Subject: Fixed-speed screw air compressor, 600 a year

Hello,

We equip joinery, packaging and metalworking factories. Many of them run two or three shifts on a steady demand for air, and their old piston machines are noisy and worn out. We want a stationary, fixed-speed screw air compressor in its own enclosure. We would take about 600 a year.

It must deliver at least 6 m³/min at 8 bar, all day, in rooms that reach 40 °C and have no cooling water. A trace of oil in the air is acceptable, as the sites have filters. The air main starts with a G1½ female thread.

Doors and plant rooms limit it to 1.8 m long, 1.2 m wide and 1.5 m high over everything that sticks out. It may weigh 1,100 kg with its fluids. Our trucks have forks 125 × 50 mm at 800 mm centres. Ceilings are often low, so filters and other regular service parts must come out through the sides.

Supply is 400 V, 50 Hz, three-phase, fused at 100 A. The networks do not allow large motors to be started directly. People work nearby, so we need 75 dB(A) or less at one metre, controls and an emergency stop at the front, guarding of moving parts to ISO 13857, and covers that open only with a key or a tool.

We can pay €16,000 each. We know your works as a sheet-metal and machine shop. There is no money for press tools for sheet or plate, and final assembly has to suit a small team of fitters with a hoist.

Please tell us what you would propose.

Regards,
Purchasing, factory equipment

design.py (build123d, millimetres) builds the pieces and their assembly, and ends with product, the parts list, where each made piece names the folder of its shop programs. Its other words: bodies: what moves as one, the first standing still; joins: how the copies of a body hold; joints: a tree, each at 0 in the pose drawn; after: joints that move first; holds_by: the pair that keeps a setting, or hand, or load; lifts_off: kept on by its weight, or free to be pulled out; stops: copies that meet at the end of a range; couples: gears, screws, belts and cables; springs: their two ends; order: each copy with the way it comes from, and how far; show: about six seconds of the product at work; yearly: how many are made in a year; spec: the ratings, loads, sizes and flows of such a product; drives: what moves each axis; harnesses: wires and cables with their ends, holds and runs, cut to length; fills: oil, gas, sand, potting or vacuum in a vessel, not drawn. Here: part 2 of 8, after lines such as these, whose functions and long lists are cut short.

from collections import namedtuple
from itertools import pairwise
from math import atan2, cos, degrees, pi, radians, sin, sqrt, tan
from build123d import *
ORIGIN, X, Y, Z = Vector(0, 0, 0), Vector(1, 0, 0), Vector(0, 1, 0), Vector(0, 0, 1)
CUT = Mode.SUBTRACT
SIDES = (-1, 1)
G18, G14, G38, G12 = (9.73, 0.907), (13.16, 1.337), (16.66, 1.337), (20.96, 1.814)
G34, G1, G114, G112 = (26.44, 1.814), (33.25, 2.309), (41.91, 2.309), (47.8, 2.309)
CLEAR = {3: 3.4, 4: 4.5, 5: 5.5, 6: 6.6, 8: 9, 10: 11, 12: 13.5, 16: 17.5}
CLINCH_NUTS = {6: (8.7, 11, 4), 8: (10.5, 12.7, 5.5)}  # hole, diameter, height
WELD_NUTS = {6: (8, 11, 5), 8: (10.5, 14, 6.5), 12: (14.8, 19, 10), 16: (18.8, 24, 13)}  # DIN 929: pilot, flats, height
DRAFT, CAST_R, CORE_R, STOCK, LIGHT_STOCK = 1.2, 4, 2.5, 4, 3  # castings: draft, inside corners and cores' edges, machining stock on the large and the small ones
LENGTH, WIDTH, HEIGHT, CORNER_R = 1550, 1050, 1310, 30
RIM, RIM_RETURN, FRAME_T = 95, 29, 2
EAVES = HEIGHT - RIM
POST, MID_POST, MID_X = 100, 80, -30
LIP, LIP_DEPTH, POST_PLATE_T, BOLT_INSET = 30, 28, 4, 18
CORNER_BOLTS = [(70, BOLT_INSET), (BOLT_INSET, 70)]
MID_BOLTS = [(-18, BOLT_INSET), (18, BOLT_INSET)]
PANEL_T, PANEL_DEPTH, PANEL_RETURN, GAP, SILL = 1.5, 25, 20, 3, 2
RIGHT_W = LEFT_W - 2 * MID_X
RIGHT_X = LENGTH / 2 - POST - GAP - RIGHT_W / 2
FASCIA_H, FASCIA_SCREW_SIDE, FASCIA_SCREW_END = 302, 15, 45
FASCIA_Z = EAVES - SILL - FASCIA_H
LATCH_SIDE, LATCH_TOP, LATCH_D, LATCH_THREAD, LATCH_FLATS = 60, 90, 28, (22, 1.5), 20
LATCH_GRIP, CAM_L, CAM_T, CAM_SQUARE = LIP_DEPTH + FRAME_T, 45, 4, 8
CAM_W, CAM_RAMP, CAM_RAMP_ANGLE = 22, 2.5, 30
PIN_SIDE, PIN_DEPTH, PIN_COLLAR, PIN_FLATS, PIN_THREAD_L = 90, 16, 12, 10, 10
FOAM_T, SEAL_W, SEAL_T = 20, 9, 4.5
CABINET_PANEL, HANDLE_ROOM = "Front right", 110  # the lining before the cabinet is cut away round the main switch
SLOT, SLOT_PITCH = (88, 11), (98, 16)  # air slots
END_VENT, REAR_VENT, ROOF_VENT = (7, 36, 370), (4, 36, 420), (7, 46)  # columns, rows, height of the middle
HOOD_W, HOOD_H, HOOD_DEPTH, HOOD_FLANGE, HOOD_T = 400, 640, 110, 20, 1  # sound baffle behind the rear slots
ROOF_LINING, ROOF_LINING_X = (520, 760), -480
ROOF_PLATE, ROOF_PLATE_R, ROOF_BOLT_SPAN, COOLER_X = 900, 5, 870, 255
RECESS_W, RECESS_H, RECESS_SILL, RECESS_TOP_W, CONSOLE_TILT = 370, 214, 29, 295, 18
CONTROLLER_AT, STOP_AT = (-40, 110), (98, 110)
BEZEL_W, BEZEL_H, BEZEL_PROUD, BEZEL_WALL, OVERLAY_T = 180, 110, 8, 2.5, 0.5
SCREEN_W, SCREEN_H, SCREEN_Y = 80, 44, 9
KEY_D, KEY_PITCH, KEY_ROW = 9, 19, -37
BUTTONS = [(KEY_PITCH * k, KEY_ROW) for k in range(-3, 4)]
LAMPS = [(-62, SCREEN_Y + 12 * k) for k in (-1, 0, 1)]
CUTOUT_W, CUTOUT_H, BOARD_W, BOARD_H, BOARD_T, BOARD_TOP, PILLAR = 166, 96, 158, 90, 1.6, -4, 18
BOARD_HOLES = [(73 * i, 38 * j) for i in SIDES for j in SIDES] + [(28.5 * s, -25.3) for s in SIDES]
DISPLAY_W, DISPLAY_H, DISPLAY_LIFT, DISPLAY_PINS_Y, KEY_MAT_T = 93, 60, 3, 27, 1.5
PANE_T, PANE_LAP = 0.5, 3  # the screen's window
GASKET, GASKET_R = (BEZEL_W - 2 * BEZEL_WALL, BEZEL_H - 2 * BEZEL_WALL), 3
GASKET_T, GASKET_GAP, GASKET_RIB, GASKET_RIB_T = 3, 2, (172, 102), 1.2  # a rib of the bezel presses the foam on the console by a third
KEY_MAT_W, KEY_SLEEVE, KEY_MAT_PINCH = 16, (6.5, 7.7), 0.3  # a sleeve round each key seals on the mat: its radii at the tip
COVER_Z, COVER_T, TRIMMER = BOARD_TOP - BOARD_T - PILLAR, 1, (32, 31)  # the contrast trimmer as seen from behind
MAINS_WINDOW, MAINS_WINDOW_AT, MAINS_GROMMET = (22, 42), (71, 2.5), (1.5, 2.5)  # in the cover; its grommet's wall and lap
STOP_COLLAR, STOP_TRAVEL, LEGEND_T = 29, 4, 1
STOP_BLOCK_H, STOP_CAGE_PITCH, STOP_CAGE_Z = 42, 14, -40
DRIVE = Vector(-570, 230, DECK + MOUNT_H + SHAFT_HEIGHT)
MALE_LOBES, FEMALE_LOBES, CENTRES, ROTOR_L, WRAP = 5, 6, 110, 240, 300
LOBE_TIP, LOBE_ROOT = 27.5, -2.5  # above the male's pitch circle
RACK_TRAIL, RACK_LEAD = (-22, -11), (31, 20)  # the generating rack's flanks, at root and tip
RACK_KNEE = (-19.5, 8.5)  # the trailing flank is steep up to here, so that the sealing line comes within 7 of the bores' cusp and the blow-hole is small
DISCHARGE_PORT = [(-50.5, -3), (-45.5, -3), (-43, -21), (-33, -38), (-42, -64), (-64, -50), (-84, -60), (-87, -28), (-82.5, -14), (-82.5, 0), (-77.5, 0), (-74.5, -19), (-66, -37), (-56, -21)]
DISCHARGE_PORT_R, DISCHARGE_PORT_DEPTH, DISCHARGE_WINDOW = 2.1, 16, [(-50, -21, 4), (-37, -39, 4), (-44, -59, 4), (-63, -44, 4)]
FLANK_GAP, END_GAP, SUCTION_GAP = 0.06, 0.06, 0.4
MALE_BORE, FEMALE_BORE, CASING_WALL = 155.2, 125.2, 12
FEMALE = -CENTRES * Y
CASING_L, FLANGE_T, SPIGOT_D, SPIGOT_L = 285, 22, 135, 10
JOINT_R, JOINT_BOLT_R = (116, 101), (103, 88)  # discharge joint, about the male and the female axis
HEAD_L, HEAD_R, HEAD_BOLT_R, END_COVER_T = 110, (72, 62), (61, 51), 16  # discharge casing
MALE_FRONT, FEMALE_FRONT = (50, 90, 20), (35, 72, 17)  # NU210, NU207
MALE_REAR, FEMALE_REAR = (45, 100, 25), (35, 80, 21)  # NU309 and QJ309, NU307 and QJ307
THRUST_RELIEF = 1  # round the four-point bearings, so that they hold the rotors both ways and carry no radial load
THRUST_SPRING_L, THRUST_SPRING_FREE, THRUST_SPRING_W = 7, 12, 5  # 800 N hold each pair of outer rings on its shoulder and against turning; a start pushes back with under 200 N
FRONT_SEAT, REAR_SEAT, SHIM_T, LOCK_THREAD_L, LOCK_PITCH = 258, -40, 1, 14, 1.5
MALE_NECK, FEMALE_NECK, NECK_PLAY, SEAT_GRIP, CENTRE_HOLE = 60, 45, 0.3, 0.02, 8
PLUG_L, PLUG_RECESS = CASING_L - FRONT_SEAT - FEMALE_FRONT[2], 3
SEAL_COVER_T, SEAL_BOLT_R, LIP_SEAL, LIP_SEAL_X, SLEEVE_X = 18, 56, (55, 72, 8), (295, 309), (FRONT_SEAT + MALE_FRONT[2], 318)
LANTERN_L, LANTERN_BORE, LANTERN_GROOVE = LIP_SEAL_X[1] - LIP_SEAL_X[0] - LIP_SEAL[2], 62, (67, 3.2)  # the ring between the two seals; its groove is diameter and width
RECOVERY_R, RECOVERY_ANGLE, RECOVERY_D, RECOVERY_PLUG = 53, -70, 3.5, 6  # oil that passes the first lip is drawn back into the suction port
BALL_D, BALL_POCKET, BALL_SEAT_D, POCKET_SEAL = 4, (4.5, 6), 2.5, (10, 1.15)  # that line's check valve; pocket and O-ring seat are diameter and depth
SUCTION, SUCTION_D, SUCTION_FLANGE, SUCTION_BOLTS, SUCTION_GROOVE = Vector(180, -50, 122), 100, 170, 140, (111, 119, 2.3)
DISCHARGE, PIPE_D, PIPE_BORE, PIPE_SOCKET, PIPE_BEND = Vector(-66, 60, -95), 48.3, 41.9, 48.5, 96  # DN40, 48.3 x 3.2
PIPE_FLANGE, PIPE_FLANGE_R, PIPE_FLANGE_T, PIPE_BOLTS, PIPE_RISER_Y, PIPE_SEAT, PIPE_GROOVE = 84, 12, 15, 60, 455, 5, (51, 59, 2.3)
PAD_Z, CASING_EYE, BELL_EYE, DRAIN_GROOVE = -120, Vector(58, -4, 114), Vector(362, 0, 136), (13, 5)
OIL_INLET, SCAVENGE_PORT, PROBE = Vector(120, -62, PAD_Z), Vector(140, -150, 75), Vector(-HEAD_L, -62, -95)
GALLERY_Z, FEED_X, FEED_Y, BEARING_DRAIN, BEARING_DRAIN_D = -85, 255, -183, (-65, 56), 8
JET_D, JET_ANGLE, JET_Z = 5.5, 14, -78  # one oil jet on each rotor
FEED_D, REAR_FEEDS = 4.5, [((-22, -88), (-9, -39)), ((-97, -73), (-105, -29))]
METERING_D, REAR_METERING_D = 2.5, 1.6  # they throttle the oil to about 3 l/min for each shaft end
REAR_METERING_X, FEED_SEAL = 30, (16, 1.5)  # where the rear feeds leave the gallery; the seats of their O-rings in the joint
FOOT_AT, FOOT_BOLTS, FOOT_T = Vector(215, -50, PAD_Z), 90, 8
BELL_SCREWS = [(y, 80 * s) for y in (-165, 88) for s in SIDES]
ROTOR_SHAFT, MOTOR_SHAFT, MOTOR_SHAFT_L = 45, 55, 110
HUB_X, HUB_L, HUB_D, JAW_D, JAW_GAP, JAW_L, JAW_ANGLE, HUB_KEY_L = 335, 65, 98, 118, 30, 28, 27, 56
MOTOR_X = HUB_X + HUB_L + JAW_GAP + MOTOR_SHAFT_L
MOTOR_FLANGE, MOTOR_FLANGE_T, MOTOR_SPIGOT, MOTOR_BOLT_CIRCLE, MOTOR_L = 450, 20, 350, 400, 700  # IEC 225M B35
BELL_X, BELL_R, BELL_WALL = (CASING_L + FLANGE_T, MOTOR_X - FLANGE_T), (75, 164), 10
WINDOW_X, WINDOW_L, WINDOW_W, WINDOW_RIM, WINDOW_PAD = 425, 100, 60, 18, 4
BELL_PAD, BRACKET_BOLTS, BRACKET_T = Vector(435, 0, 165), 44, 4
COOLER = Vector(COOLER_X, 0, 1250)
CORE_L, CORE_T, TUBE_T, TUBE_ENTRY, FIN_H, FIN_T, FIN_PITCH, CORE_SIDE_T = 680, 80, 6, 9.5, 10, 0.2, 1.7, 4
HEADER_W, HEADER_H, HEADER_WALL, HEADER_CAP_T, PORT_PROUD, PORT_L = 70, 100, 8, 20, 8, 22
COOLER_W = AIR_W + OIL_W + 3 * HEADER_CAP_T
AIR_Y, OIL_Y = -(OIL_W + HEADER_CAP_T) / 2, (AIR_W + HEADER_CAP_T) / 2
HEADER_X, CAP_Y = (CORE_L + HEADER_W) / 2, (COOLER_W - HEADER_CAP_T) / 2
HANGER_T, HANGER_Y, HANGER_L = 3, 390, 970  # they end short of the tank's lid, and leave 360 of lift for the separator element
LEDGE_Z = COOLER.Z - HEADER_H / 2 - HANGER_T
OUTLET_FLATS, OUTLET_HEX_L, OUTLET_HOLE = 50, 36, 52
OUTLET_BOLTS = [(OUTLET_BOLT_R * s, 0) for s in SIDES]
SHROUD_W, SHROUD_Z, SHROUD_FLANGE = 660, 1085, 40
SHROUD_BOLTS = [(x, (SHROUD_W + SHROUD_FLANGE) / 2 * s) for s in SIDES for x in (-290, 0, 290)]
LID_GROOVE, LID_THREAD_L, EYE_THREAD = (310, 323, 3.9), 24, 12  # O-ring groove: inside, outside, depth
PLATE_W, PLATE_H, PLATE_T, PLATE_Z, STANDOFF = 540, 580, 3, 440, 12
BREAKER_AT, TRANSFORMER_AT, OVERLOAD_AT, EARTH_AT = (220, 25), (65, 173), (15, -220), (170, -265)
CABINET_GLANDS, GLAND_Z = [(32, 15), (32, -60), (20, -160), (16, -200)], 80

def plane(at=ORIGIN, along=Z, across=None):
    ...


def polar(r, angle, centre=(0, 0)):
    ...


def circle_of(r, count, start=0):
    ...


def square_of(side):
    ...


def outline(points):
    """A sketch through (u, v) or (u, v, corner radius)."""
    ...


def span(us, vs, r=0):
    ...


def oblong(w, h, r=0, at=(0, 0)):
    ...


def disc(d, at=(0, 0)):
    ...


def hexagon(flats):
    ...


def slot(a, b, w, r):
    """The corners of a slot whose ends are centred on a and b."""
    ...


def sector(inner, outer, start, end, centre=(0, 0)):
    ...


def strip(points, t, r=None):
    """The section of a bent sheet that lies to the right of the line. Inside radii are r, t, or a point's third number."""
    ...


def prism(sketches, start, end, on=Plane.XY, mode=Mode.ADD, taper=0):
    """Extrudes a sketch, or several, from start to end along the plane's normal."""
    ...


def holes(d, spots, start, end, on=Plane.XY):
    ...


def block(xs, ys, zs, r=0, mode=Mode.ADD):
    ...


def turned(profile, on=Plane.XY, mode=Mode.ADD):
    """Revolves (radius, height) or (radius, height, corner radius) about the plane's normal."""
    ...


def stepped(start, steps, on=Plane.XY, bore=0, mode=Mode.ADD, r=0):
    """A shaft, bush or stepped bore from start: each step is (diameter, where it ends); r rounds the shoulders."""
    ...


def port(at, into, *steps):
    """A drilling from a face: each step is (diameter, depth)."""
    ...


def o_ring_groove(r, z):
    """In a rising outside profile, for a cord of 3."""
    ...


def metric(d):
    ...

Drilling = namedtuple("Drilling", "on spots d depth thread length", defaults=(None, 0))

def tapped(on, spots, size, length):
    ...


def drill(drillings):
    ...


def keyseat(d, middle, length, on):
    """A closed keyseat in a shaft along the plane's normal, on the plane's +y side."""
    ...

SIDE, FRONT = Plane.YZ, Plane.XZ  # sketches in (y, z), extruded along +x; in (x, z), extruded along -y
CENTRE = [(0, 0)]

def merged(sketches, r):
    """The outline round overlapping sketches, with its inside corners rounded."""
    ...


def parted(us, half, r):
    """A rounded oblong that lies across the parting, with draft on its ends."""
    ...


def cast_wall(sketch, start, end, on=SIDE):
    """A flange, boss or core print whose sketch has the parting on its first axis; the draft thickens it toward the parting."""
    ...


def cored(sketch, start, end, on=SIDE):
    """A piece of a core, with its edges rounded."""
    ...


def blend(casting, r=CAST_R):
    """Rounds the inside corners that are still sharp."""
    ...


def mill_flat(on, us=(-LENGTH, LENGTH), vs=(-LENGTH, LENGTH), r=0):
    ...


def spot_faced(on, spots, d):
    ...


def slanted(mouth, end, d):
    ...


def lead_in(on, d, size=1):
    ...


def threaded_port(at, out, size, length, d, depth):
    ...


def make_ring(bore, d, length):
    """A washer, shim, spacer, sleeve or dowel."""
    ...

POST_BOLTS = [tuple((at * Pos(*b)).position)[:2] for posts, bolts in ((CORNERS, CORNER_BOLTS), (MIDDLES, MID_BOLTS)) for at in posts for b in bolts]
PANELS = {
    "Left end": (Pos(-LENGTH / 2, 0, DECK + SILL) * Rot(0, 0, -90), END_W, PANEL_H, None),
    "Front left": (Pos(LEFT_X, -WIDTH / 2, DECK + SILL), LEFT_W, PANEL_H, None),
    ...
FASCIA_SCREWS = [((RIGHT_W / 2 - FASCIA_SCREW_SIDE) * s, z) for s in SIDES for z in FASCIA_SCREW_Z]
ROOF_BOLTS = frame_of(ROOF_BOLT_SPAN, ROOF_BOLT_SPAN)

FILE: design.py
def make_corner_plate():
    near, far, nose = FRAME_T, POST - FRAME_T, 40
    with BuildPart() as plate:
        prism(outline([(near, near, CORNER_R - FRAME_T), (far, near, 3), (far, nose, 3), (nose, far, 3), (near, far, 3)]), 0, POST_PLATE_T)
        holes(CLEAR[8], CORNER_BOLTS, 0, POST_PLATE_T)
    return plate.part


def make_middle_plate():
    half = MID_POST / 2 - FRAME_T
    with BuildPart() as plate:
        block((-half, half), (FRAME_T, 2 * BOLT_INSET), (0, POST_PLATE_T), 3)
        holes(CLEAR[8], MID_BOLTS, 0, POST_PLATE_T)
    return plate.part


def make_roof():
    ear = CORNER_R - FRAME_T
    with BuildPart() as roof:
        for i in SIDES:
            for j in SIDES:
                block(((LENGTH / 2 - ear) * i, LENGTH / 2 * i), ((WIDTH / 2 - ear) * j, WIDTH / 2 * j), (RIM - FRAME_T, RIM))
        prism(oblong(LENGTH - 4 * FRAME_T, WIDTH - 4 * FRAME_T), RIM - FRAME_T, RIM)
        prism(oblong(LENGTH - 2 * FRAME_T, WIDTH - 2 * FRAME_T, ear), 0, RIM, mode=Mode.INTERSECT)
        for half, reach, on in ((WIDTH / 2, LENGTH / 2 - CORNER_R, SIDE), (LENGTH / 2, WIDTH / 2 - CORNER_R, FRONT)):
            rim = [(RIM_RETURN - half, 0), (-half, 0), (-half, RIM)]
            prism(strip(rim + [(-u, v) for u, v in rim[::-1]], FRAME_T), -reach, reach, on)
        top = plane((COOLER_X, 0, RIM))
        prism(oblong(CORE_L + 2 * HEADER_W + 20, COOLER_W + 8, 5), -FRAME_T, 0, top, CUT)  # the cooler lifts out here
        holes(CLINCH_NUTS[8][0], ROOF_BOLTS, -FRAME_T, 0, top)
        holes(CLINCH_NUTS[8][0], POST_BOLTS, 0, FRAME_T)
        outlet = plane((LENGTH / 2, AIR_Y, COOLER.Z - EAVES), X)
        holes(OUTLET_HOLE, CENTRE, -FRAME_T, 0, outlet)
        holes(WELD_NUTS[12][0], OUTLET_BOLTS, -FRAME_T, 0, outlet)
    return roof.part


def make_roof_corner():
    with BuildPart() as corner:
        prism(sector(CORNER_R - FRAME_T, CORNER_R, 180, 270, (CORNER_R, CORNER_R)), 0, RIM)
    return corner.part


def make_cooler_hanger():
    """A Z section under the roof: the cooler lies on its ledge, and the shroud hangs from it."""
    high = HEIGHT - FRAME_T - LEDGE_Z
    with BuildPart() as hanger:
        section = [(SHROUD_W / 2, HANGER_T), (HANGER_Y, HANGER_T), (HANGER_Y, high), (HANGER_Y + 32, high)]
        prism(strip(section, HANGER_T), -HANGER_L / 2, HANGER_L / 2, SIDE)
        holes(CLEAR[8], [(HEADER_X * s, CAP_Y) for s in SIDES], 0, HANGER_T)
        holes(CLINCH_NUTS[6][0], [(x, y) for x, y in SHROUD_BOLTS if y > 0], 0, HANGER_T)
    return hanger.part


def air_slots(columns, rows, middle=0):
    return [oblong(*SLOT, at=(SLOT_PITCH[0] * (i - (columns - 1) / 2), middle + SLOT_PITCH[1] * (j - (rows - 1) / 2))) for i in range(columns) for j in range(rows)]


def make_roof_plate():
    with BuildPart() as plate:
        openings = air_slots(*ROOF_VENT) + [disc(CLEAR[8], b) for b in ROOF_BOLTS]  # exhaust slots
        prism(Face(oblong(ROOF_PLATE, ROOF_PLATE, ROOF_PLATE_R).outer_wire(), [o.outer_wire() for o in openings]), 0, FRAME_T)
    return plate.part


# ======== Panels and latches


def pan(w, h, depth, t, back=0):
    """A tray on the front plane, from z = 0 up, with four flanges toward +y; those at the sides turn in again by back."""
    side = [(back - w / 2, depth)] * bool(back) + [(-w / 2, depth), (-w / 2, 0)]
    prism(strip([(-u, v) for u, v in side] + side[::-1], t), 2 * t, h - 2 * t)
    prism(strip([(depth, 0), (0, 0), (0, h), (depth, h)], t), 2 * t - w / 2, w / 2 - 2 * t, SIDE)


def latch_spots(w, h):
    return [((w / 2 - LATCH_SIDE) * s, h - LATCH_TOP) for s in SIDES]


def double_d(d, flats, at=(0, 0)):
    return (disc(d, at) & oblong(flats, d + 2, at=at)).face()


def make_panel(name):
    _, w, h, vent = PANELS[name]
    with BuildPart() as panel:
        pan(w, h, PANEL_DEPTH, PANEL_T, PANEL_RETURN)
        prism([double_d(LATCH_THREAD[0] + 0.5, LATCH_FLATS + 0.2, s) for s in latch_spots(w, h)], 0, -PANEL_T, FRONT, CUT)
        holes(8, [((w / 2 - PIN_SIDE) * s, PIN_DEPTH) for s in SIDES], 0, PANEL_T)
        if vent:
            prism(air_slots(*vent), 0, -PANEL_T, FRONT, CUT)
    return panel.part


def make_lining(name):
    _, w, h, vent = PANELS[name]
    with BuildPart() as lining:
        prism(oblong(w - 2 * PANEL_RETURN - 4, h - 2 * PANEL_RETURN, at=(0, h / 2)), 0, -FOAM_T, FRONT)
        holes(44, latch_spots(w, h), 0, -FOAM_T, FRONT)
        if name == CABINET_PANEL:
            holes(HANDLE_ROOM, [(BREAKER_AT[0], PLATE_Z + BREAKER_AT[1] - SILL)], 0, -FOAM_T, FRONT)
        if vent:
            window = (HOOD_W + 2 * HOOD_FLANGE + 4, HOOD_H + 4) if vent == REAR_VENT else (vent[0] * SLOT_PITCH[0], vent[1] * SLOT_PITCH[1])
            prism(oblong(*window, 5, (0, vent[2])), 0, -FOAM_T, FRONT, CUT)
    return lining.part


def make_intake_baffle():
    """A hat section, open above and below, that hides the airend from the rear slots."""
    half = [(HOOD_W / 2 + HOOD_FLANGE, 0), (HOOD_W / 2, 0), (HOOD_W / 2, HOOD_DEPTH)]
    with BuildPart() as baffle:
        prism(strip(half + [(-u, v) for u, v in half[::-1]], HOOD_T), -HOOD_H / 2, HOOD_H / 2)
    return baffle.part


def make_baffle_lining():
    with BuildPart() as lining:
        prism(oblong(HOOD_W - 4, HOOD_H), -HOOD_DEPTH, FOAM_T - HOOD_DEPTH, FRONT)
    return lining.part


def make_roof_lining():
    with BuildPart() as lining:
        prism(oblong(*ROOF_LINING), -FOAM_T, 0)
    return lining.part


def make_panel_seal(h):
    with BuildPart() as seal:
        block((-SEAL_W / 2, SEAL_W / 2), (0, SEAL_T), (5, h - 5))
    return seal.part


def make_latch_housing():
    """A quarter-turn lock: a round escutcheon with a finger pull that slopes down and outward."""
    with BuildPart() as housing:
        prism(strip([(-28, 17), (-25, 17, 2), (-10, 8, 4), (0, 8)], 4), -LATCH_D / 2 + 1, LATCH_D / 2 - 1, SIDE)
        prism(span((-LATCH_D / 2 + 1, LATCH_D / 2 - 1), (-28, 10), 8), 0, 20, mode=Mode.INTERSECT)
        turned([(0, 0), (LATCH_D / 2, 0), (LATCH_D / 2, 10, 3), (0, 10)])
        prism(double_d(LATCH_THREAD[0], LATCH_FLATS), 0.2 - LATCH_GRIP, 0)
        stepped(-LATCH_GRIP, [(14.1, 4), (18.1, 10)], mode=CUT)
    return housing.part


def make_latch_barrel():
    with BuildPart() as barrel:
        stepped(-LATCH_GRIP, [(14, 4), (18, 11)])
        prism(oblong(CAM_SQUARE, CAM_SQUARE, 1), -LATCH_GRIP - CAM_T + 0.3, -LATCH_GRIP)
        holes(5, CENTRE, -LATCH_GRIP - CAM_T, 10 - LATCH_GRIP)
        prism(oblong(2, 9), 5, 11, mode=CUT)
    return barrel.part


def make_latch_cam():
    """Its edges are ramps that draw the panel onto its seals."""
    half, ramp = CAM_W / 2, CAM_RAMP / tan(radians(CAM_RAMP_ANGLE))
    with BuildPart() as cam:
        prism(outline([(-half, -half, half), (CAM_L, -half, 6), (CAM_L, half, 6), (-half, half, half)]), 0, CAM_T)
        prism([outline([(half * s, CAM_T), (half * s, CAM_T - CAM_RAMP), ((half - ramp) * s, CAM_T)]) for s in SIDES], -half, CAM_L, SIDE, CUT)
        prism(outline([(CAM_L, CAM_T), (CAM_L, CAM_T - CAM_RAMP), (CAM_L - ramp, CAM_T)]), -half, half, FRONT, CUT)
        prism(oblong(CAM_SQUARE + 0.1, CAM_SQUARE + 0.1, 0.5), 0, CAM_T, mode=CUT)
    return cam.part


# ======== Fascia, console and controller


FASCIA = Pos(RIGHT_X, -WIDTH / 2, FASCIA_Z)
CONSOLE = FASCIA * Pos(0, PANEL_T, RECESS_SILL) * Rot(90 - CONSOLE_TILT, 0, 0)  # y runs up the slope, z out of it
CONTROLLER, STOP = CONSOLE * Pos(*CONTROLLER_AT), CONSOLE * Pos(*STOP_AT)
BOARD = CONTROLLER * Pos(0, 0, BOARD_TOP) * Rot(0, 180, 0)  # its parts face the rear
PANE_Z = BEZEL_PROUD - OVERLAY_T - PANE_T


def make_fascia():
    with BuildPart() as fascia:
        pan(RIGHT_W, FASCIA_H, LIP_DEPTH, PANEL_T)
        prism(oblong(RECESS_W, RECESS_H, at=(0, RECESS_SILL + RECESS_H / 2)), 0, -PANEL_T, FRONT, CUT)
        holes(CLEAR[6], FASCIA_SCREWS, 0, -PANEL_T, FRONT)
    return fascia.part


def make_console():
    """The sloping face of the recess; its two cheeks and its hood are bent forward to the edges of the fascia's window, and all seams are welded shut."""
    slope, rise = RECESS_H * cos(radians(CONSOLE_TILT)), RECESS_H * sin(radians(CONSOLE_TILT))
    foot_l, foot_r = (Vector(RECESS_W / 2 * s, 0) for s in SIDES)
    top_l, top_r = (Vector(RECESS_TOP_W / 2 * s, slope) for s in SIDES)
    brow_l, brow_r = (Vector(RECESS_W / 2 * s, slope, rise) for s in SIDES)
    relief, tip = 4, 16
    wings = [(foot_r, top_r, [brow_r], tip, relief), (top_r, top_l, [brow_l, brow_r], relief, relief), (top_l, foot_l, [brow_l], relief, tip)]
    with BuildPart() as console:
        prism(outline([(p.X, p.Y) for p in (foot_l, foot_r, top_r, top_l)]), -PANEL_T, 0)
        for start, end, brows, first, last in wings:
            edge, length = (end - start).normalized(), (end - start).length
            across = Plane(start, x_dir=edge.cross(Z), z_dir=-edge)
            far = across.to_local_coords(brows[0])
            angle = atan2(far.Y, far.X)
            setback = PANEL_T * tan(angle / 2)
            prism(span((-setback, 1), (-PANEL_T, 0)), PANEL_T - first - relief * (first == relief), last - length - PANEL_T - relief * (last == relief), across, CUT)
            prism(sector(PANEL_T, 2 * PANEL_T, -90, degrees(angle) - 90, (-setback, PANEL_T)), -first, last - length, across)
            wing = Plane(start, x_dir=edge, z_dir=edge.cross(brows[0] - start))
            corners = [tuple(wing.to_local_coords(b))[:2] for b in brows]
            trimmed = [(u + (0.5 if u < length / 2 else -0.5), v) for u, v in corners]  # a gap for the corner welds
            prism(outline([(first, setback), (length - last, setback)] + trimmed), 0, PANEL_T, wing)
        prism(oblong(CUTOUT_W, CUTOUT_H, 2, CONTROLLER_AT), -PANEL_T, 0, mode=CUT)
        holes(22.5, [STOP_AT], -PANEL_T, 0)  # IEC 60947-5-1, 22 mm device
    return console.part


def make_bezel():
    inside, rim, mat = BEZEL_PROUD - BEZEL_WALL, BEZEL_WALL - OVERLAY_T, BOARD_TOP + KEY_MAT_T - KEY_MAT_PINCH
    with BuildPart() as bezel:
        prism(oblong(BEZEL_W, BEZEL_H, 4), 0, BEZEL_PROUD, taper=2)
        fillet(bezel.edges().group_by(Axis.Z)[-1], rim)
        prism(oblong(BEZEL_W - 2 * rim, BEZEL_H - 2 * rim, 2), 0, inside + OVERLAY_T, mode=CUT, taper=2)
        prism(oblong(*GASKET_RIB, 4), inside + OVERLAY_T, GASKET_GAP, taper=1)
        prism(oblong(*(side - 2 * GASKET_RIB_T for side in GASKET_RIB), 4 - GASKET_RIB_T), GASKET_GAP, inside, mode=CUT, taper=1)
        prism(oblong(BEZEL_W - 10, BEZEL_H - 10, 2), BEZEL_PROUD - OVERLAY_T, BEZEL_PROUD, mode=CUT)
        prism(oblong(CUTOUT_W - 0.2, CUTOUT_H - 0.2, 3), inside, -3, taper=1)  # locating collar
        prism(oblong(CUTOUT_W - 2.9, CUTOUT_H - 2.9, 2), -3, inside, mode=CUT, taper=1)
        for spot in BOARD_HOLES:
            turned([(2, BOARD_TOP), (3.6, BOARD_TOP), (3.7, inside), (1.9, inside), (2, BOARD_TOP + 4)], plane((*spot, 0)))
        for spot in BUTTONS:
            turned([(KEY_SLEEVE[0], mat), (KEY_SLEEVE[1], mat), (KEY_SLEEVE[1] + 0.25, inside), (KEY_SLEEVE[0] - 0.15, inside)], plane((*spot, 0)))
        blend(bezel, 0.4)
        prism(oblong(SCREEN_W, SCREEN_H, 1, (0, SCREEN_Y)), inside, BEZEL_PROUD, mode=CUT)
        prism(oblong(SCREEN_W + 2 * PANE_LAP + 0.4, SCREEN_H + 2 * PANE_LAP + 0.4, 2, (0, SCREEN_Y)), PANE_Z, BEZEL_PROUD, mode=CUT)
        holes(KEY_D + 0.6, BUTTONS, inside, BEZEL_PROUD)
        holes(3, LAMPS, inside, BEZEL_PROUD)
    return bezel.part


def make_bezel_gasket():
    """It lies between the bezel's rim and its collar; the rim is its stop."""
    with BuildPart() as gasket:
        prism(oblong(*GASKET, GASKET_R), 0, GASKET_T)
        prism(oblong(CUTOUT_W, CUTOUT_H, GASKET_R), 0, GASKET_T, mode=CUT)
    return gasket.part


def make_screen_window():
    """Bonded all round in the bezel's rebate, under the overlay's edge."""
    with BuildPart() as window:
        prism(oblong(SCREEN_W + 2 * PANE_LAP, SCREEN_H + 2 * PANE_LAP, 2), 0, PANE_T)
    return window.part


def make_overlay():
    with BuildPart() as overlay:
        prism(oblong(BEZEL_W - 10.5, BEZEL_H - 10.5, 2), 0, OVERLAY_T)
        prism(oblong(SCREEN_W, SCREEN_H, 1, (0, SCREEN_Y)), 0, OVERLAY_T, mode=CUT)
        holes(KEY_D + 0.6, BUTTONS, 0, OVERLAY_T)
        holes(4.2, LAMPS, 0, OVERLAY_T)
    return overlay.part


def make_keypad():
    """Each key stands on a thin cone, with its contact pill 1 mm above the board."""
    high, r = BEZEL_PROUD - BOARD_TOP + 1, KEY_D / 2
    with BuildPart() as keypad:
        prism(oblong(KEY_PITCH * len(BUTTONS), KEY_MAT_W, 3, (0, KEY_ROW)), 0, KEY_MAT_T)
        for spot in BUTTONS:
            turned([(0, KEY_MAT_T), (r + 1.8, KEY_MAT_T), (r, KEY_MAT_T + 1.8), (r - 0.1, high, 1), (0, high)], plane((*spot, 0)))
            turned([(0, 0), (r + 1.5, 0), (r + 1.5, 1), (r - 0.3, 2.8), (2.4, 2.8), (2.2, 1), (0, 1)], plane((*spot, 0)), CUT)
    return keypad.part


def make_light_pipe():
    with BuildPart() as guide:
        stepped(-9.5, [(3, -2), (3.08, 0), (3.8, OVERLAY_T)])
    return guide.part


def make_display():
    """It stands on its pin header and two feet, clear of the leads that come through the board."""
    with BuildPart() as display:
        prism(oblong(DISPLAY_W, DISPLAY_H), DISPLAY_LIFT, BEZEL_PROUD - BEZEL_WALL - BOARD_TOP)
        prism(oblong(SCREEN_W - 0.5, SCREEN_H - 0.5, 1), DISPLAY_LIFT, PANE_Z - BOARD_TOP - 0.5)
        prism([oblong(20 * 2.54, 2.54, at=(0, DISPLAY_PINS_Y))] + [disc(5, (40 * s, -DISPLAY_PINS_Y)) for s in SIDES], 0, DISPLAY_LIFT)
    return display.part


def make_controller_board():
    with BuildPart() as board:
        prism(oblong(BOARD_W, BOARD_H, 2), 0, BOARD_T)
        holes(3.2, BOARD_HOLES, 0, BOARD_T)
    return board.part


def make_pillar():
    with BuildPart() as pillar:
        prism(hexagon(5.5), 0, PILLAR)
        prism(disc(3), -5.5, 0)
        holes(3, CENTRE, PILLAR - 8, PILLAR)
    return pillar.part


def make_controller_cover():
    """Its rim bears on the back of the console, and so clamps the bezel."""
    w, h = BEZEL_W - 4, BEZEL_H - 4
    with BuildPart() as cover:
        pan(w, h, COVER_T - COVER_Z - PANEL_T, COVER_T)
        holes(CLEAR[3], [(x, h / 2 - y) for x, y in BOARD_HOLES], 0, -COVER_T, FRONT)
        prism([oblong(100, 26, 3, (0, h / 2 + 8)), oblong(*MAINS_WINDOW, 3, (MAINS_WINDOW_AT[0], h / 2 - MAINS_WINDOW_AT[1]))], 0, -COVER_T, FRONT, CUT)  # for the terminal plugs
        holes(6, [(-TRIMMER[0], h / 2 - TRIMMER[1])], 0, -COVER_T, FRONT)
    return cover.part


def make_cover_grommet():
    """It lines the window by which the 230 V wires leave."""
    (w, h), (wall, lap) = MAINS_WINDOW, MAINS_GROMMET
    with BuildPart() as grommet:
        prism(oblong(w, h, 3), -COVER_T, 0)
        for z in (0, -COVER_T - wall):
            prism(oblong(w + 2 * lap, h + 2 * lap, 3 + lap), z, z + wall)
        prism(oblong(w - 2 * wall, h - 2 * wall, 3 - wall), -COVER_T - wall, wall, mode=CUT)
    return grommet.part


def make_stop_body():
    with BuildPart() as body:
        stepped(-22, [(22, 0), (STOP_COLLAR, 11)])
        holes(16.1, CENTRE, -8, 11)
    return body.part


def make_stop_button():
    with BuildPart() as button:
        turned([(0, STOP_TRAVEL - 8), (8, STOP_TRAVEL - 8), (8, 11 + STOP_TRAVEL), (14, 11 + STOP_TRAVEL), (20, 20), (20, 27, 3), (8, 30, 30), (0, 30)])
    return button.part


def make_stop_contacts():
    with BuildPart() as contacts:
        prism(oblong(30, STOP_BLOCK_H, 2), -48, -12)
        holes(22, CENTRE, -22, -12)
        for s in SIDES:
            prism([oblong(6, 6, at=(STOP_CAGE_PITCH / 2 * i, STOP_CAGE_Z)) for i in SIDES], STOP_BLOCK_H / 2 * s, (STOP_BLOCK_H / 2 - CAGE_DEPTH) * s, FRONT, CUT)
    return contacts.part


# ======== Airend


AXES = [(0, 0), (-CENTRES, 0)]  # male and female, in (y, z)


def round_both(radii, male_angles, female_angles):
    return [polar(r, a, c) for r, c, angles in zip(radii, AXES, (male_angles, female_angles)) for a in angles]


JOINT_SCREWS = round_both(JOINT_BOLT_R, (65, 10, -45, -90), (110, 165, 220, 270)) + [(-62, 84)]
JOINT_DOWELS = round_both(JOINT_BOLT_R, (38,), (192,))
END_SCREWS = round_both(HEAD_BOLT_R, (90, 0, -90), (90, 180, 270))
SEAL_SCREWS = circle_of(SEAL_BOLT_R, 6, RECOVERY_ANGLE + 30)
RECOVERY = polar(RECOVERY_R, RECOVERY_ANGLE)
FEED_PLUGS = [(Vector(FEED_X, OIL_INLET.Y, PAD_Z), -Z), (Vector(FEED_X, FEED_Y, 0), -Y)]


def oval(radii):
    """The belt line round two circles on the rotors' axes."""
    lean = degrees(atan2(radii[0] - radii[1], sqrt(CENTRES**2 - (radii[0] - radii[1]) ** 2)))
    a = [Vector(polar(radii[0], t)) for t in (-90 - lean, 0, 90 + lean)]
    b = [Vector(polar(radii[1], t, AXES[1])) for t in (90 + lean, 180, 270 - lean)]
    return Face(Wire([Edge.make_three_point_arc(*a), Edge.make_line(a[2], b[0]), Edge.make_three_point_arc(*b), Edge.make_line(b[2], a[0])]))


def bell_flange():
    (y0, _), (y1, z), edge = BELL_SCREWS[0], BELL_SCREWS[-1], 24
    return parted((y0 - edge, y1 + edge), z + edge, edge)


def rotor_section(lobes, side):
    """The asymmetric profile that one rack of five parabolas generates on either rotor; side is 1 for the male, -1 for the female."""
    r = CENTRES * lobes / (MALE_LOBES + FEMALE_LOBES)
    pitch = 2 * pi * r / lobes
    trail, lead = ([Vector(root, LOBE_ROOT), Vector(tip, LOBE_TIP)] for root, tip in (RACK_TRAIL, RACK_LEAD))
    valley, knee = Vector((RACK_TRAIL[0] + RACK_LEAD[0] - pitch) / 2, LOBE_ROOT), Vector(RACK_KNEE)
    rack = [valley, trail[0], trail[0] * 0.7 + knee * 0.3, knee, knee * 0.6 + trail[1] * 0.4, trail[1], Vector(0, LOBE_TIP),
            lead[1], lead[0] * 0.9 + lead[1] * 0.1, lead[0], valley + X * pitch]
    edges = []
    for lobe in range(lobes):
        for a, b, c in zip(rack[0::2], rack[1::2], rack[2::2]):
            points = []
            for t in ((1 - cos(pi * k / 16)) / 2 for k in range(17)):
                way = ((b - a) * (1 - t) + (c - b) * t).normalized()
                p = a * (1 - t) ** 2 + b * (2 * t * (1 - t)) + c * t**2 + way.cross(Z) * (side * FLANK_GAP)
                contact = -p.Y * way.Y / way.X  # the common normal passes through the pitch point
                q = Vector(r + side * p.Y, contact).rotate(Axis.Z, degrees((p.X - contact + lobe * pitch) / r))
                points.append(Vector(END_GAP, -side * q.X, q.Y))
            edges.append(Edge.make_spline(points))
    return Face(Wire(edges))


def rotor_ends(male, stock=0):
    """The turned profiles behind the lobes, for two bearings and a lock nut, and before them; stock is left on the journals."""
    neck, rear, front = (MALE_NECK / 2, MALE_REAR, MALE_FRONT) if male else (FEMALE_NECK / 2, FEMALE_REAR, FEMALE_FRONT)
    seat, journal = ((size[0] + SEAT_GRIP) / 2 + stock for size in (rear, front))
    r, nut, lead, cone = rear[0] / 2, REAR_SEAT - 2 * rear[2], -1 - stock, CENTRE_HOLE / 2 * tan(radians(60))
    start, end = nut - LOCK_THREAD_L, HUB_X + HUB_L if male else FRONT_SEAT + front[2] + 1
    behind = [(0, start + cone), (CENTRE_HOLE / 2, start), (r, start, -1.5), (r, nut - 1), (r - 1.2, nut - 1), (r - 1.2, nut + 2), (seat, nut + 2, lead), (seat, REAR_SEAT + SHIM_T),
              (neck, REAR_SEAT + SHIM_T, -0.5), (neck, END_GAP)]
    nose = [(journal, HUB_X, lead), (ROTOR_SHAFT / 2 + stock, HUB_X), (ROTOR_SHAFT / 2 + stock, end, lead)] if male else [(journal, end, lead)]
    return behind, [(neck, ROTOR_L), (neck, FRONT_SEAT, -0.5), (journal, FRONT_SEAT), *nose, (CENTRE_HOLE / 2, end), (0, end - cone)]


def make_rotor(male):
    lobes, side = (MALE_LOBES, 1) if male else (FEMALE_LOBES, -1)
    behind, before = rotor_ends(male)
    with BuildPart() as rotor:
        add(Solid.extrude_linear_with_rotation(rotor_section(lobes, side), X * END_GAP, X * (ROTOR_L - END_GAP), -side * WRAP * MALE_LOBES / lobes))
        turned([*behind, (0, END_GAP)], SIDE)
        turned([(0, ROTOR_L), *before], SIDE)
        if male:
            keyseat(ROTOR_SHAFT, HUB_X + HUB_L / 2, HUB_KEY_L, SIDE)
    return rotor.part


def make_male_rotor():
    return make_rotor(male=True)


def make_female_rotor():
    return make_rotor(male=False)


BARRELS = [(ORIGIN, MALE_BORE, MALE_NECK, MALE_FRONT[1], MALE_REAR), (FEMALE, FEMALE_BORE, FEMALE_NECK, FEMALE_FRONT[1], FEMALE_REAR)]
NOSE_X, JOINT, OUTLET = CASING_L + SPIGOT_L, Plane(ORIGIN, x_dir=Z, z_dir=-X), plane(DISCHARGE, Y)
HEAD_END, OUTLET_PAD = JOINT.offset(HEAD_L), ((-60, PIPE_FLANGE / 2 + 1), (-PIPE_FLANGE / 2 - 2, 60), 11)


def from_behind(spots):
    return [(z, y) for y, z in spots]


def off_barrels(spot):
    return min((Vector(spot) - Vector(axis) for axis in AXES), key=lambda way: way.length).normalized()


def head_seat(spot, w):
    """The flat under a screw's head, which is milled in from the flange's rim."""
    return slot(spot, Vector(spot) + off_barrels(spot) * 2 * w, w, w / 2)


# Bores: mouth, way in, diameter, depth
ROTOR_BORES = [cut for axis, bore, neck, seat, _ in BARRELS for cut in (
    (axis, X, bore, ROTOR_L + SUCTION_GAP), (axis + X * NOSE_X, -X, neck + 1, NOSE_X - ROTOR_L), (axis + X * NOSE_X, -X, seat - 8, NOSE_X - FRONT_SEAT + 6), (axis + X * NOSE_X, -X, seat, NOSE_X - FRONT_SEAT))]
DISCHARGE_BORES = [(axis - X * HEAD_L, X, *cut) for axis, _, neck, _, (_, seat, width) in BARRELS for cut in (
    (neck + NECK_PLAY, HEAD_L), (seat - 10, HEAD_L + REAR_SEAT + 4), (seat, HEAD_L + REAR_SEAT), (seat + THRUST_RELIEF, HEAD_L + REAR_SEAT - width))]
ROTOR_LEAD_INS = [(plane(X * NOSE_X, X), MALE_FRONT[1]), (plane(FEMALE + X * CASING_L, X), FEMALE_FRONT[1])]
DISCHARGE_LEAD_INS = [(plane(axis - X * HEAD_L, -X), rear[1] + THRUST_RELIEF) for axis, *_, rear in BARRELS]
HEAD_SEATS = [*((head_seat(spot, 20), FLANGE_T, FLANGE_T + 3 * STOCK) for spot in JOINT_SCREWS),
              *((head_seat(spot, 26), CASING_L - FLANGE_T - 3 * STOCK, CASING_L - FLANGE_T) for spot in BELL_SCREWS)]
FEED_MOUTHS = [mouth for mouth, _ in REAR_FEEDS]
ROTOR_SPOT_FACES = [spot_faced(plane(SCAVENGE_PORT, -Y), CENTRE, 18), spot_faced(plane(CASING_EYE), CENTRE, 40), spot_faced(plane(*FEED_PLUGS[1]), CENTRE, 16),
                    Drilling(plane(OIL_INLET, -Z), CENTRE, 18, JET_Z - PAD_Z), Drilling(JOINT, from_behind(FEED_MOUTHS), *FEED_SEAL)]
JETS = [plane((OIL_INLET.X, OIL_INLET.Y + 3.5 * s, JET_Z), (-Z).rotate(Axis.X, -JET_ANGLE * s)).offset(1) for s in SIDES]
GALLERY, OIL_THREAD = plane((CASING_L, OIL_INLET.Y, GALLERY_Z), X), tapped(plane(OIL_INLET, -Z), CENTRE, G34, 18)
# The gallery runs from end to end; two cross drillings take its oil to the suction bearings, two slanted ones through O-rings in the joint to the discharge bearings
OIL_WAYS = [Drilling(GALLERY, CENTRE, 10, CASING_L + 1), Drilling(plane(*FEED_PLUGS[0]), CENTRE, METERING_D, 5 - PAD_Z), Drilling(plane(*FEED_PLUGS[1]), CENTRE, FEED_D, 148),
            *(slanted((FEED_SEAL[1], *mouth), (REAR_METERING_X, OIL_INLET.Y, GALLERY_Z), REAR_METERING_D) for mouth in FEED_MOUTHS)]
# Oil returns from the discharge bearings and from the shaft seal; the second lies off the ball's axis, so that the ball cannot shut it
OIL_RETURNS = [Drilling(JOINT, from_behind([BEARING_DRAIN]), BEARING_DRAIN_D, 111),
               Drilling(SIDE.offset(NOSE_X), [polar(RECOVERY_R - RECOVERY_D / 2, RECOVERY_ANGLE)], RECOVERY_D, NOSE_X - ROTOR_L)]
DISCHARGE_OIL_WAYS = [Drilling(SIDE, [BEARING_DRAIN], BEARING_DRAIN_D, HEAD_L + 1), *(slanted((0, *mouth), (REAR_SEAT + 2, *end), FEED_D) for mouth, end in REAR_FEEDS)]

# Oil jets, plugs, scavenge return; then the fastenings
ROTOR_CASING_HOLES = [
    *(Drilling(jet, CENTRE, JET_D, 36) for jet in JETS), tapped(GALLERY, CENTRE, metric(12), 17), *(tapped(plane(*plug), CENTRE, metric(8), 10) for plug in FEED_PLUGS),
    *threaded_port(SCAVENGE_PORT, -Y, G18, 11, 4, 35),
    Drilling(JOINT, from_behind(JOINT_SCREWS), CLEAR[12], FLANGE_T + 1), tapped(SIDE.offset(NOSE_X), SEAL_SCREWS, metric(8), 20),
    Drilling(SIDE.offset(CASING_L), BELL_SCREWS, CLEAR[16], FLANGE_T + 1), tapped(plane(SUCTION), square_of(SUCTION_BOLTS), metric(12), 20),
    tapped(plane(FOOT_AT, -Z), [(0, FOOT_BOLTS / 2 * s) for s in SIDES], metric(12), 24), tapped(plane(CASING_EYE), CENTRE, metric(EYE_THREAD), 24),
]
DISCHARGE_HOLES = [
    tapped(plane(PROBE, -X), CENTRE, G14, 17), tapped(SIDE, JOINT_SCREWS, metric(12), FLANGE_T + 8), tapped(HEAD_END, from_behind(END_SCREWS), metric(10), 24),
    tapped(OUTLET, square_of(PIPE_BOLTS), metric(10), 18),
]
DOWEL_HOLES = {"Rotor casing": Drilling(JOINT, from_behind(JOINT_DOWELS), 10, 14), "Discharge casing": Drilling(SIDE, JOINT_DOWELS, 10, 12)}


def bore_out(bores):
    for mouth, way, d, depth in bores:
        port(mouth, way, (d, depth))


def rotor_casting():
    half, into_flange, rib, foot = SUCTION_FLANGE / 2, CASING_L - 7, 22, FOOT_BOLTS / 2 + 17
    with BuildPart() as casting:
        for axis, bore, *_ in BARRELS:
            prism(disc(bore + 2 * CASING_WALL, (axis.Y, 0)), 0, CASING_L, SIDE)
        fillet([edge for edge in casting.edges().filter_by(Axis.X) if abs(edge.center().Z) > 1], 25)
        # Suction chamber with the scavenge boss; oil rib with the foot pad
        tower = merged([span((SUCTION.X - half, into_flange), (SUCTION.Y - half, SUCTION.Y + half), 9), oblong(30, 40, 7, (SCAVENGE_PORT.X, SCAVENGE_PORT.Y + 18))], 8)
        prism(tower, SUCTION.Z + STOCK, 20, taper=-DRAFT)
        keel = merged([span((7, into_flange), (OIL_INLET.Y - rib, OIL_INLET.Y + rib), 9), oblong(44, 2 * foot, 12, tuple(FOOT_AT)[:2])], 8)
        prism(keel, PAD_Z - STOCK, -30, taper=-DRAFT)
        prism(disc(34), 2, -40, plane(CASING_EYE), taper=-3)
        add(cast_wall(oval(JOINT_R), -LIGHT_STOCK, FLANGE_T + 1.5))
        add(cast_wall(bell_flange(), CASING_L - FLANGE_T - 1.5, CASING_L + LIGHT_STOCK))
        add(cast_wall(disc(SPIGOT_D + 2 * STOCK), CASING_L, NOSE_X + STOCK))
        blend(casting)
    return casting.part


def rotor_core():
    """The rotor bores and bearing seats, and the radial and axial suction ports."""
    port_end = ROTOR_L + 7
    with BuildPart() as sand:
        for axis, bore, neck, seat, _ in BARRELS:
            stepped(-10, [(bore - 2 * STOCK, ROTOR_L - STOCK), (neck - 2 * STOCK, FRONT_SEAT + STOCK), (seat - 2 * STOCK, NOSE_X + 10)], plane(axis, X), r=CORE_R)
        add(cored(span((SUCTION.Y - 75, SUCTION.Y + 75), (36, 92), 24), SUCTION.X - 70, port_end))
        add([cored(port, ROTOR_L - 10, port_end + 1) for port in (sector(47, 76, -80, 115), sector(32, 61, 75, 250, AXES[1]))])
        prism(disc(SUCTION_D), -50, 10, plane(SUCTION))
    return sand.part


def make_rotor_casing():
    with BuildPart() as casing:
        add(rotor_casting())
        add(rotor_core(), mode=CUT)
        for face in (JOINT, SIDE.offset(NOSE_X), plane(SUCTION), plane(FOOT_AT, -Z)):
            mill_flat(face)
        stepped(CASING_L, [(MOTOR_FLANGE, NOSE_X)], SIDE, SPIGOT_D, CUT)
        stepped(-SUCTION_GROOVE[2], [(SUCTION_GROOVE[1], 0)], plane(SUCTION), SUCTION_GROOVE[0], CUT)
        bore_out(ROTOR_BORES)
        for mouth in ROTOR_LEAD_INS:
            lead_in(*mouth)
        for seat, start, end in HEAD_SEATS:
            prism(outline(seat), start, end, SIDE, CUT)
        drill([OIL_THREAD, *ROTOR_SPOT_FACES, *OIL_WAYS, *OIL_RETURNS, *ROTOR_CASING_HOLES, DOWEL_HOLES["Rotor casing"]])
    return casing.part


def discharge_casting():
    ys, low = (PROBE.Y - 26 - CASING_WALL, DISCHARGE.Y + STOCK), DISCHARGE.Z - PIPE_FLANGE / 2
    with BuildPart() as casting:
        prism(merged([oval(JOINT_R), span((ys[0] - 10, ys[1] + 10), (low - 10, 0), 22)], 15), STOCK, -FLANGE_T, SIDE, taper=DRAFT)
        prism(merged([oval(HEAD_R), span(ys, (low, 0), 12)], 15), -HEAD_L - STOCK, 0, SIDE, taper=-DRAFT)
        blend(casting)
    return casting.part


def discharge_cores():
    """The bearing seats; a window where the port is milled, the chamber behind it and the outlet."""
    ys, floor = (PROBE.Y - 26, PROBE.Y + 26), DISCHARGE.Z - 25
    with BuildPart() as sand:
        for axis, _, neck, _, rear in BARRELS:
            stepped(-10, [(neck - 2 * STOCK, STOCK - REAR_SEAT), (rear[1] - 2 * STOCK, HEAD_L + 10)], plane(axis, -X), r=CORE_R)
        add(cored(outline(DISCHARGE_WINDOW), -20, 10))
        add(cored(outline([(-50, -12, 8), (-29, -38, 8), (-40, -69, 8), (-90, -66, 8), (-90, -20, 8)]), -28, -9))
        add(cored(outline([(-10, floor, 8), (-10, -40, 8), (-30, -40, 8), (-30, -56, 6), (14 - HEAD_L, -56, 8), (14 - HEAD_L, floor, 8)]), -ys[1], -ys[0], FRONT))
        prism(disc(PIPE_BORE), -110, 10, OUTLET)
    return sand.part


def make_discharge_casing():
    """Its two joints are metal to metal, with anaerobic flange sealant, so that the rotors' end gap holds."""
    with BuildPart() as casing:
        add(discharge_casting())
        add(discharge_cores(), mode=CUT)
        mill_flat(SIDE)
        mill_flat(HEAD_END)
        mill_flat(OUTLET, *OUTLET_PAD)
        prism(outline([(*corner, DISCHARGE_PORT_R) for corner in DISCHARGE_PORT]), -DISCHARGE_PORT_DEPTH, 0, SIDE, CUT)
        bore_out(DISCHARGE_BORES)
        for mouth in DISCHARGE_LEAD_INS:
            lead_in(*mouth)
        drill([*DISCHARGE_HOLES, *DISCHARGE_OIL_WAYS, DOWEL_HOLES["Discharge casing"]])
    return casing.part


END_SPIGOTS = [(axis, rear[1], HEAD_L + REAR_SEAT - 2 * rear[2] - THRUST_SPRING_L) for axis, *_, rear in BARRELS]  # axis, diameter, height
END_COVER_HOLES = Drilling(SIDE, END_SCREWS, CLEAR[10], END_COVER_T + 1)


def drain_groove(axis):
    way = Vector(BEARING_DRAIN) - Vector(axis.Y, 0)
    return Pos(axis.Y, 0) * Rot(0, 0, degrees(atan2(way.Y, way.X))) * span((22, way.length + 3), (-DRAIN_GROOVE[0] / 2, DRAIN_GROOVE[0] / 2), 6.2)


def end_cover_casting():
    with BuildPart() as casting:
        prism(oval(HEAD_R), LIGHT_STOCK, -END_COVER_T - LIGHT_STOCK, SIDE, taper=-DRAFT)
        for axis, d, high in END_SPIGOTS:
            prism(disc(d + 2 * LIGHT_STOCK), high + LIGHT_STOCK, 0, plane(axis, X), taper=-DRAFT)
            prism(disc(d - 11), high + LIGHT_STOCK, -DRAIN_GROOVE[1] - 1, plane(axis, X), CUT, taper=2)
        blend(casting)
    return casting.part


def make_end_cover():
    """Its two spigots press wave springs on the outer rings; grooves lead the bearings' oil to the drain."""
    with BuildPart() as cover:
        add(end_cover_casting())
        mill_flat(JOINT.offset(END_COVER_T))
        prism(Face(disc(LENGTH).outer_wire(), [disc(d, (axis.Y, 0)).outer_wire() for axis, d, _ in END_SPIGOTS]), 0, HEAD_L, SIDE, CUT)
        for axis, d, high in END_SPIGOTS:
            holes(d + 2, CENTRE, high, HEAD_L, plane(axis, X))
            prism(drain_groove(axis), -DRAIN_GROOVE[1], HEAD_L, SIDE, CUT)
        drill([END_COVER_HOLES])
    return cover.part


# The seal cover's spigot, flange and nose: diameter, from, to
SEAL_SPIGOT, SEAL_FLANGE = (MALE_FRONT[1] - 0.06, FRONT_SEAT + MALE_FRONT[2], NOSE_X), (SPIGOT_D - 3, NOSE_X, NOSE_X + SEAL_COVER_T)
SEAL_NOSE = (88, SEAL_FLANGE[2], LIP_SEAL_X[1] + LIP_SEAL[2] + 5)
SEAL_FACE, LIP_ROOM_X = JOINT.offset(-NOSE_X), (sum(LIP_SEAL_X) + LIP_SEAL[2]) / 2
SEAL_COVER_HOLES = Drilling(SEAL_FACE, from_behind(SEAL_SCREWS), CLEAR[8], SEAL_COVER_T + 0.5)
SEAL_COVER_POCKETS = [Drilling(SEAL_FACE, from_behind([RECOVERY]), *size) for size in (POCKET_SEAL, BALL_POCKET)]
RECOVERY_MOUTH = plane((LIP_ROOM_X, *polar(SEAL_FLANGE[0] / 2, RECOVERY_ANGLE)), (0, *polar(1, RECOVERY_ANGLE)))
RECOVERY_WAY = [tapped(RECOVERY_MOUTH, CENTRE, metric(RECOVERY_PLUG), 8), Drilling(RECOVERY_MOUTH, CENTRE, RECOVERY_D, (SEAL_FLANGE[0] - LIP_SEAL[1]) / 2 + 1),
                Drilling(SEAL_FACE, from_behind([RECOVERY]), BALL_SEAT_D, LIP_ROOM_X - NOSE_X)]
BALL_AT = Vector(NOSE_X + BALL_POCKET[1] - sqrt(BALL_D**2 - BALL_SEAT_D**2) / 2, *RECOVERY)
BALL_LIFT = BALL_AT.X - BALL_D / 2 - NOSE_X


def round_casting(steps, on):
    """Discs of (diameter, from, to) with stock all round; they taper away from the parting, under the widest."""
    parting = max(steps)[1] - LIGHT_STOCK
    with BuildPart() as casting:
        for d, start, end in steps:
            prism(disc(d + 2 * LIGHT_STOCK), end + LIGHT_STOCK if start > parting else start - LIGHT_STOCK, parting, on, taper=-DRAFT)
        blend(casting)
    return casting.part


def make_seal_cover():
    """A plugged drilling drains the room between the lips past the ball, which shuts while the stopped airend is under pressure."""
    (spigot, start, face), (flange, _, back), (nose, _, end) = SEAL_SPIGOT, SEAL_FLANGE, SEAL_NOSE
    mouth, floor = LIP_SEAL_X[0] - 5, LIP_SEAL_X[1] + LIP_SEAL[2]
    with BuildPart() as cover:
        turned([(40, start), (spigot / 2, start, -1.5), *o_ring_groove(spigot / 2, CASING_L), (spigot / 2, face), (flange / 2, face, -0.5), (flange / 2, back, -0.5), (nose / 2, back, 2),
                (nose / 2, end, -1), (LIP_SEAL[0] / 2 + 1.5, end), (LIP_SEAL[0] / 2 + 1.5, floor), (LIP_SEAL[1] / 2, floor), (LIP_SEAL[1] / 2, mouth, -1.5), (40, mouth)], SIDE)
        drill([SEAL_COVER_HOLES, *SEAL_COVER_POCKETS, *RECOVERY_WAY])
    return cover.part


def make_bearing_plug():
    """Closes the female's suction bearing; the bell housing holds it in."""
    r = (FEMALE_FRONT[1] - 0.06) / 2
    with BuildPart() as plug:
        turned([(0, PLUG_RECESS), (r - 5, PLUG_RECESS), (r - 5, 0), (r, 0, -1), *o_ring_groove(r, PLUG_L / 2), (r, PLUG_L), (0, PLUG_L)])
    return plug.part


def make_outer_ring(size):
    bore, d, width = size
    depth = (d - bore) / 2
    with BuildPart() as ring:
        prism(disc(d), 0, width)
        stepped(0, [(d - 0.7 * depth, 0.2 * width), (d - 0.45 * depth, 0.8 * width), (d - 0.7 * depth, width)], mode=CUT)
    return ring.part


def make_inner_ring(size):
    bore, d, width = size
    depth = (d - bore) / 2
    with BuildPart() as ring:
        stepped(0, [(bore + 0.5 * depth, 0.2 * width + 0.02), (d - 0.45 * depth - 0.06, 0.8 * width - 0.02), (bore + 0.5 * depth, width)], bore=bore)
    return ring.part


def make_lock_nut(bore, d, width):
    with BuildPart() as nut:
        turned([(bore / 2, 0), (d / 2 - 4, 0), (d / 2, 2), (d / 2, width), (bore / 2, width)])
        prism([oblong(5, 5, at=spot) for spot in circle_of(d / 2, 4)], 0, width, mode=CUT)
    return nut.part


def make_lip_seal():
    inner, outer, width = LIP_SEAL[0] / 2, LIP_SEAL[1] / 2, LIP_SEAL[2]
    with BuildPart() as seal:
        turned([(outer, 0), (outer, width), (inner + 2, width), (inner, 3), (inner, 1), (inner + 1, 1), (inner + 3, width - 2), (outer - 1.5, width - 2), (outer - 1.5, 0)])
    return seal.part


LANTERN_HOLES = [Drilling(plane((*spot, LANTERN_L / 2), Vector(spot).normalized(), Z), CENTRE, 2.5, (LANTERN_GROOVE[0] - LANTERN_BORE) / 2 + 1) for spot in circle_of(LANTERN_GROOVE[0] / 2, 4)]


def make_lantern_ring():
    """It backs the inner lip seal; its groove and holes lead the oil to the recovery drilling, however it is turned."""
    r, bore, floor, land = (LIP_SEAL[1] - 0.1) / 2, LANTERN_BORE / 2, LANTERN_GROOVE[0] / 2, (LANTERN_L - LANTERN_GROOVE[1]) / 2
    with BuildPart() as ring:
        turned([(bore, 0), (r, 0), (r, land), (floor, land), (floor, LANTERN_L - land), (r, LANTERN_L - land), (r, LANTERN_L), (bore, LANTERN_L)])
        drill(LANTERN_HOLES)
    return ring.part


def make_thrust_spring(size):
    return make_ring(size[1] - 2 * THRUST_SPRING_W, size[1], THRUST_SPRING_L)


def make_sensor(flats, d, length, probe):
    """A sensor with a G1/4 stud, and a probe beyond it."""
    with BuildPart() as sensor:
        stepped(-11 - probe, [(6, -11), (G14[0], 0), (d, length), (10, length + 12)])
        prism(hexagon(flats), 0, 9)
    return sensor.part


# ======== Coupling, bell housing, motor and mounts


MOTOR_BOLTS = circle_of(MOTOR_BOLT_CIRCLE / 2, 8, 22.5)
MOTOR_GLANDS = [Vector(RIGHT_X + x - DRIVE.X - MOTOR_X, -105, 252) for d, x in CABINET_GLANDS if d == 32]
BRACKET_HOLES = [(BRACKET_BOLTS / 2 * s, 0) for s in SIDES]
BELL_SLOPE = (BELL_R[1] - BELL_R[0]) / (BELL_X[1] - BELL_X[0])
WINDOWS = [plane((WINDOW_X, (BELL_R[0] + BELL_WALL + BELL_SLOPE * (WINDOW_X - BELL_X[0])) * s, 0), Vector(-BELL_SLOPE, s).normalized()).offset(WINDOW_PAD) for s in SIDES]
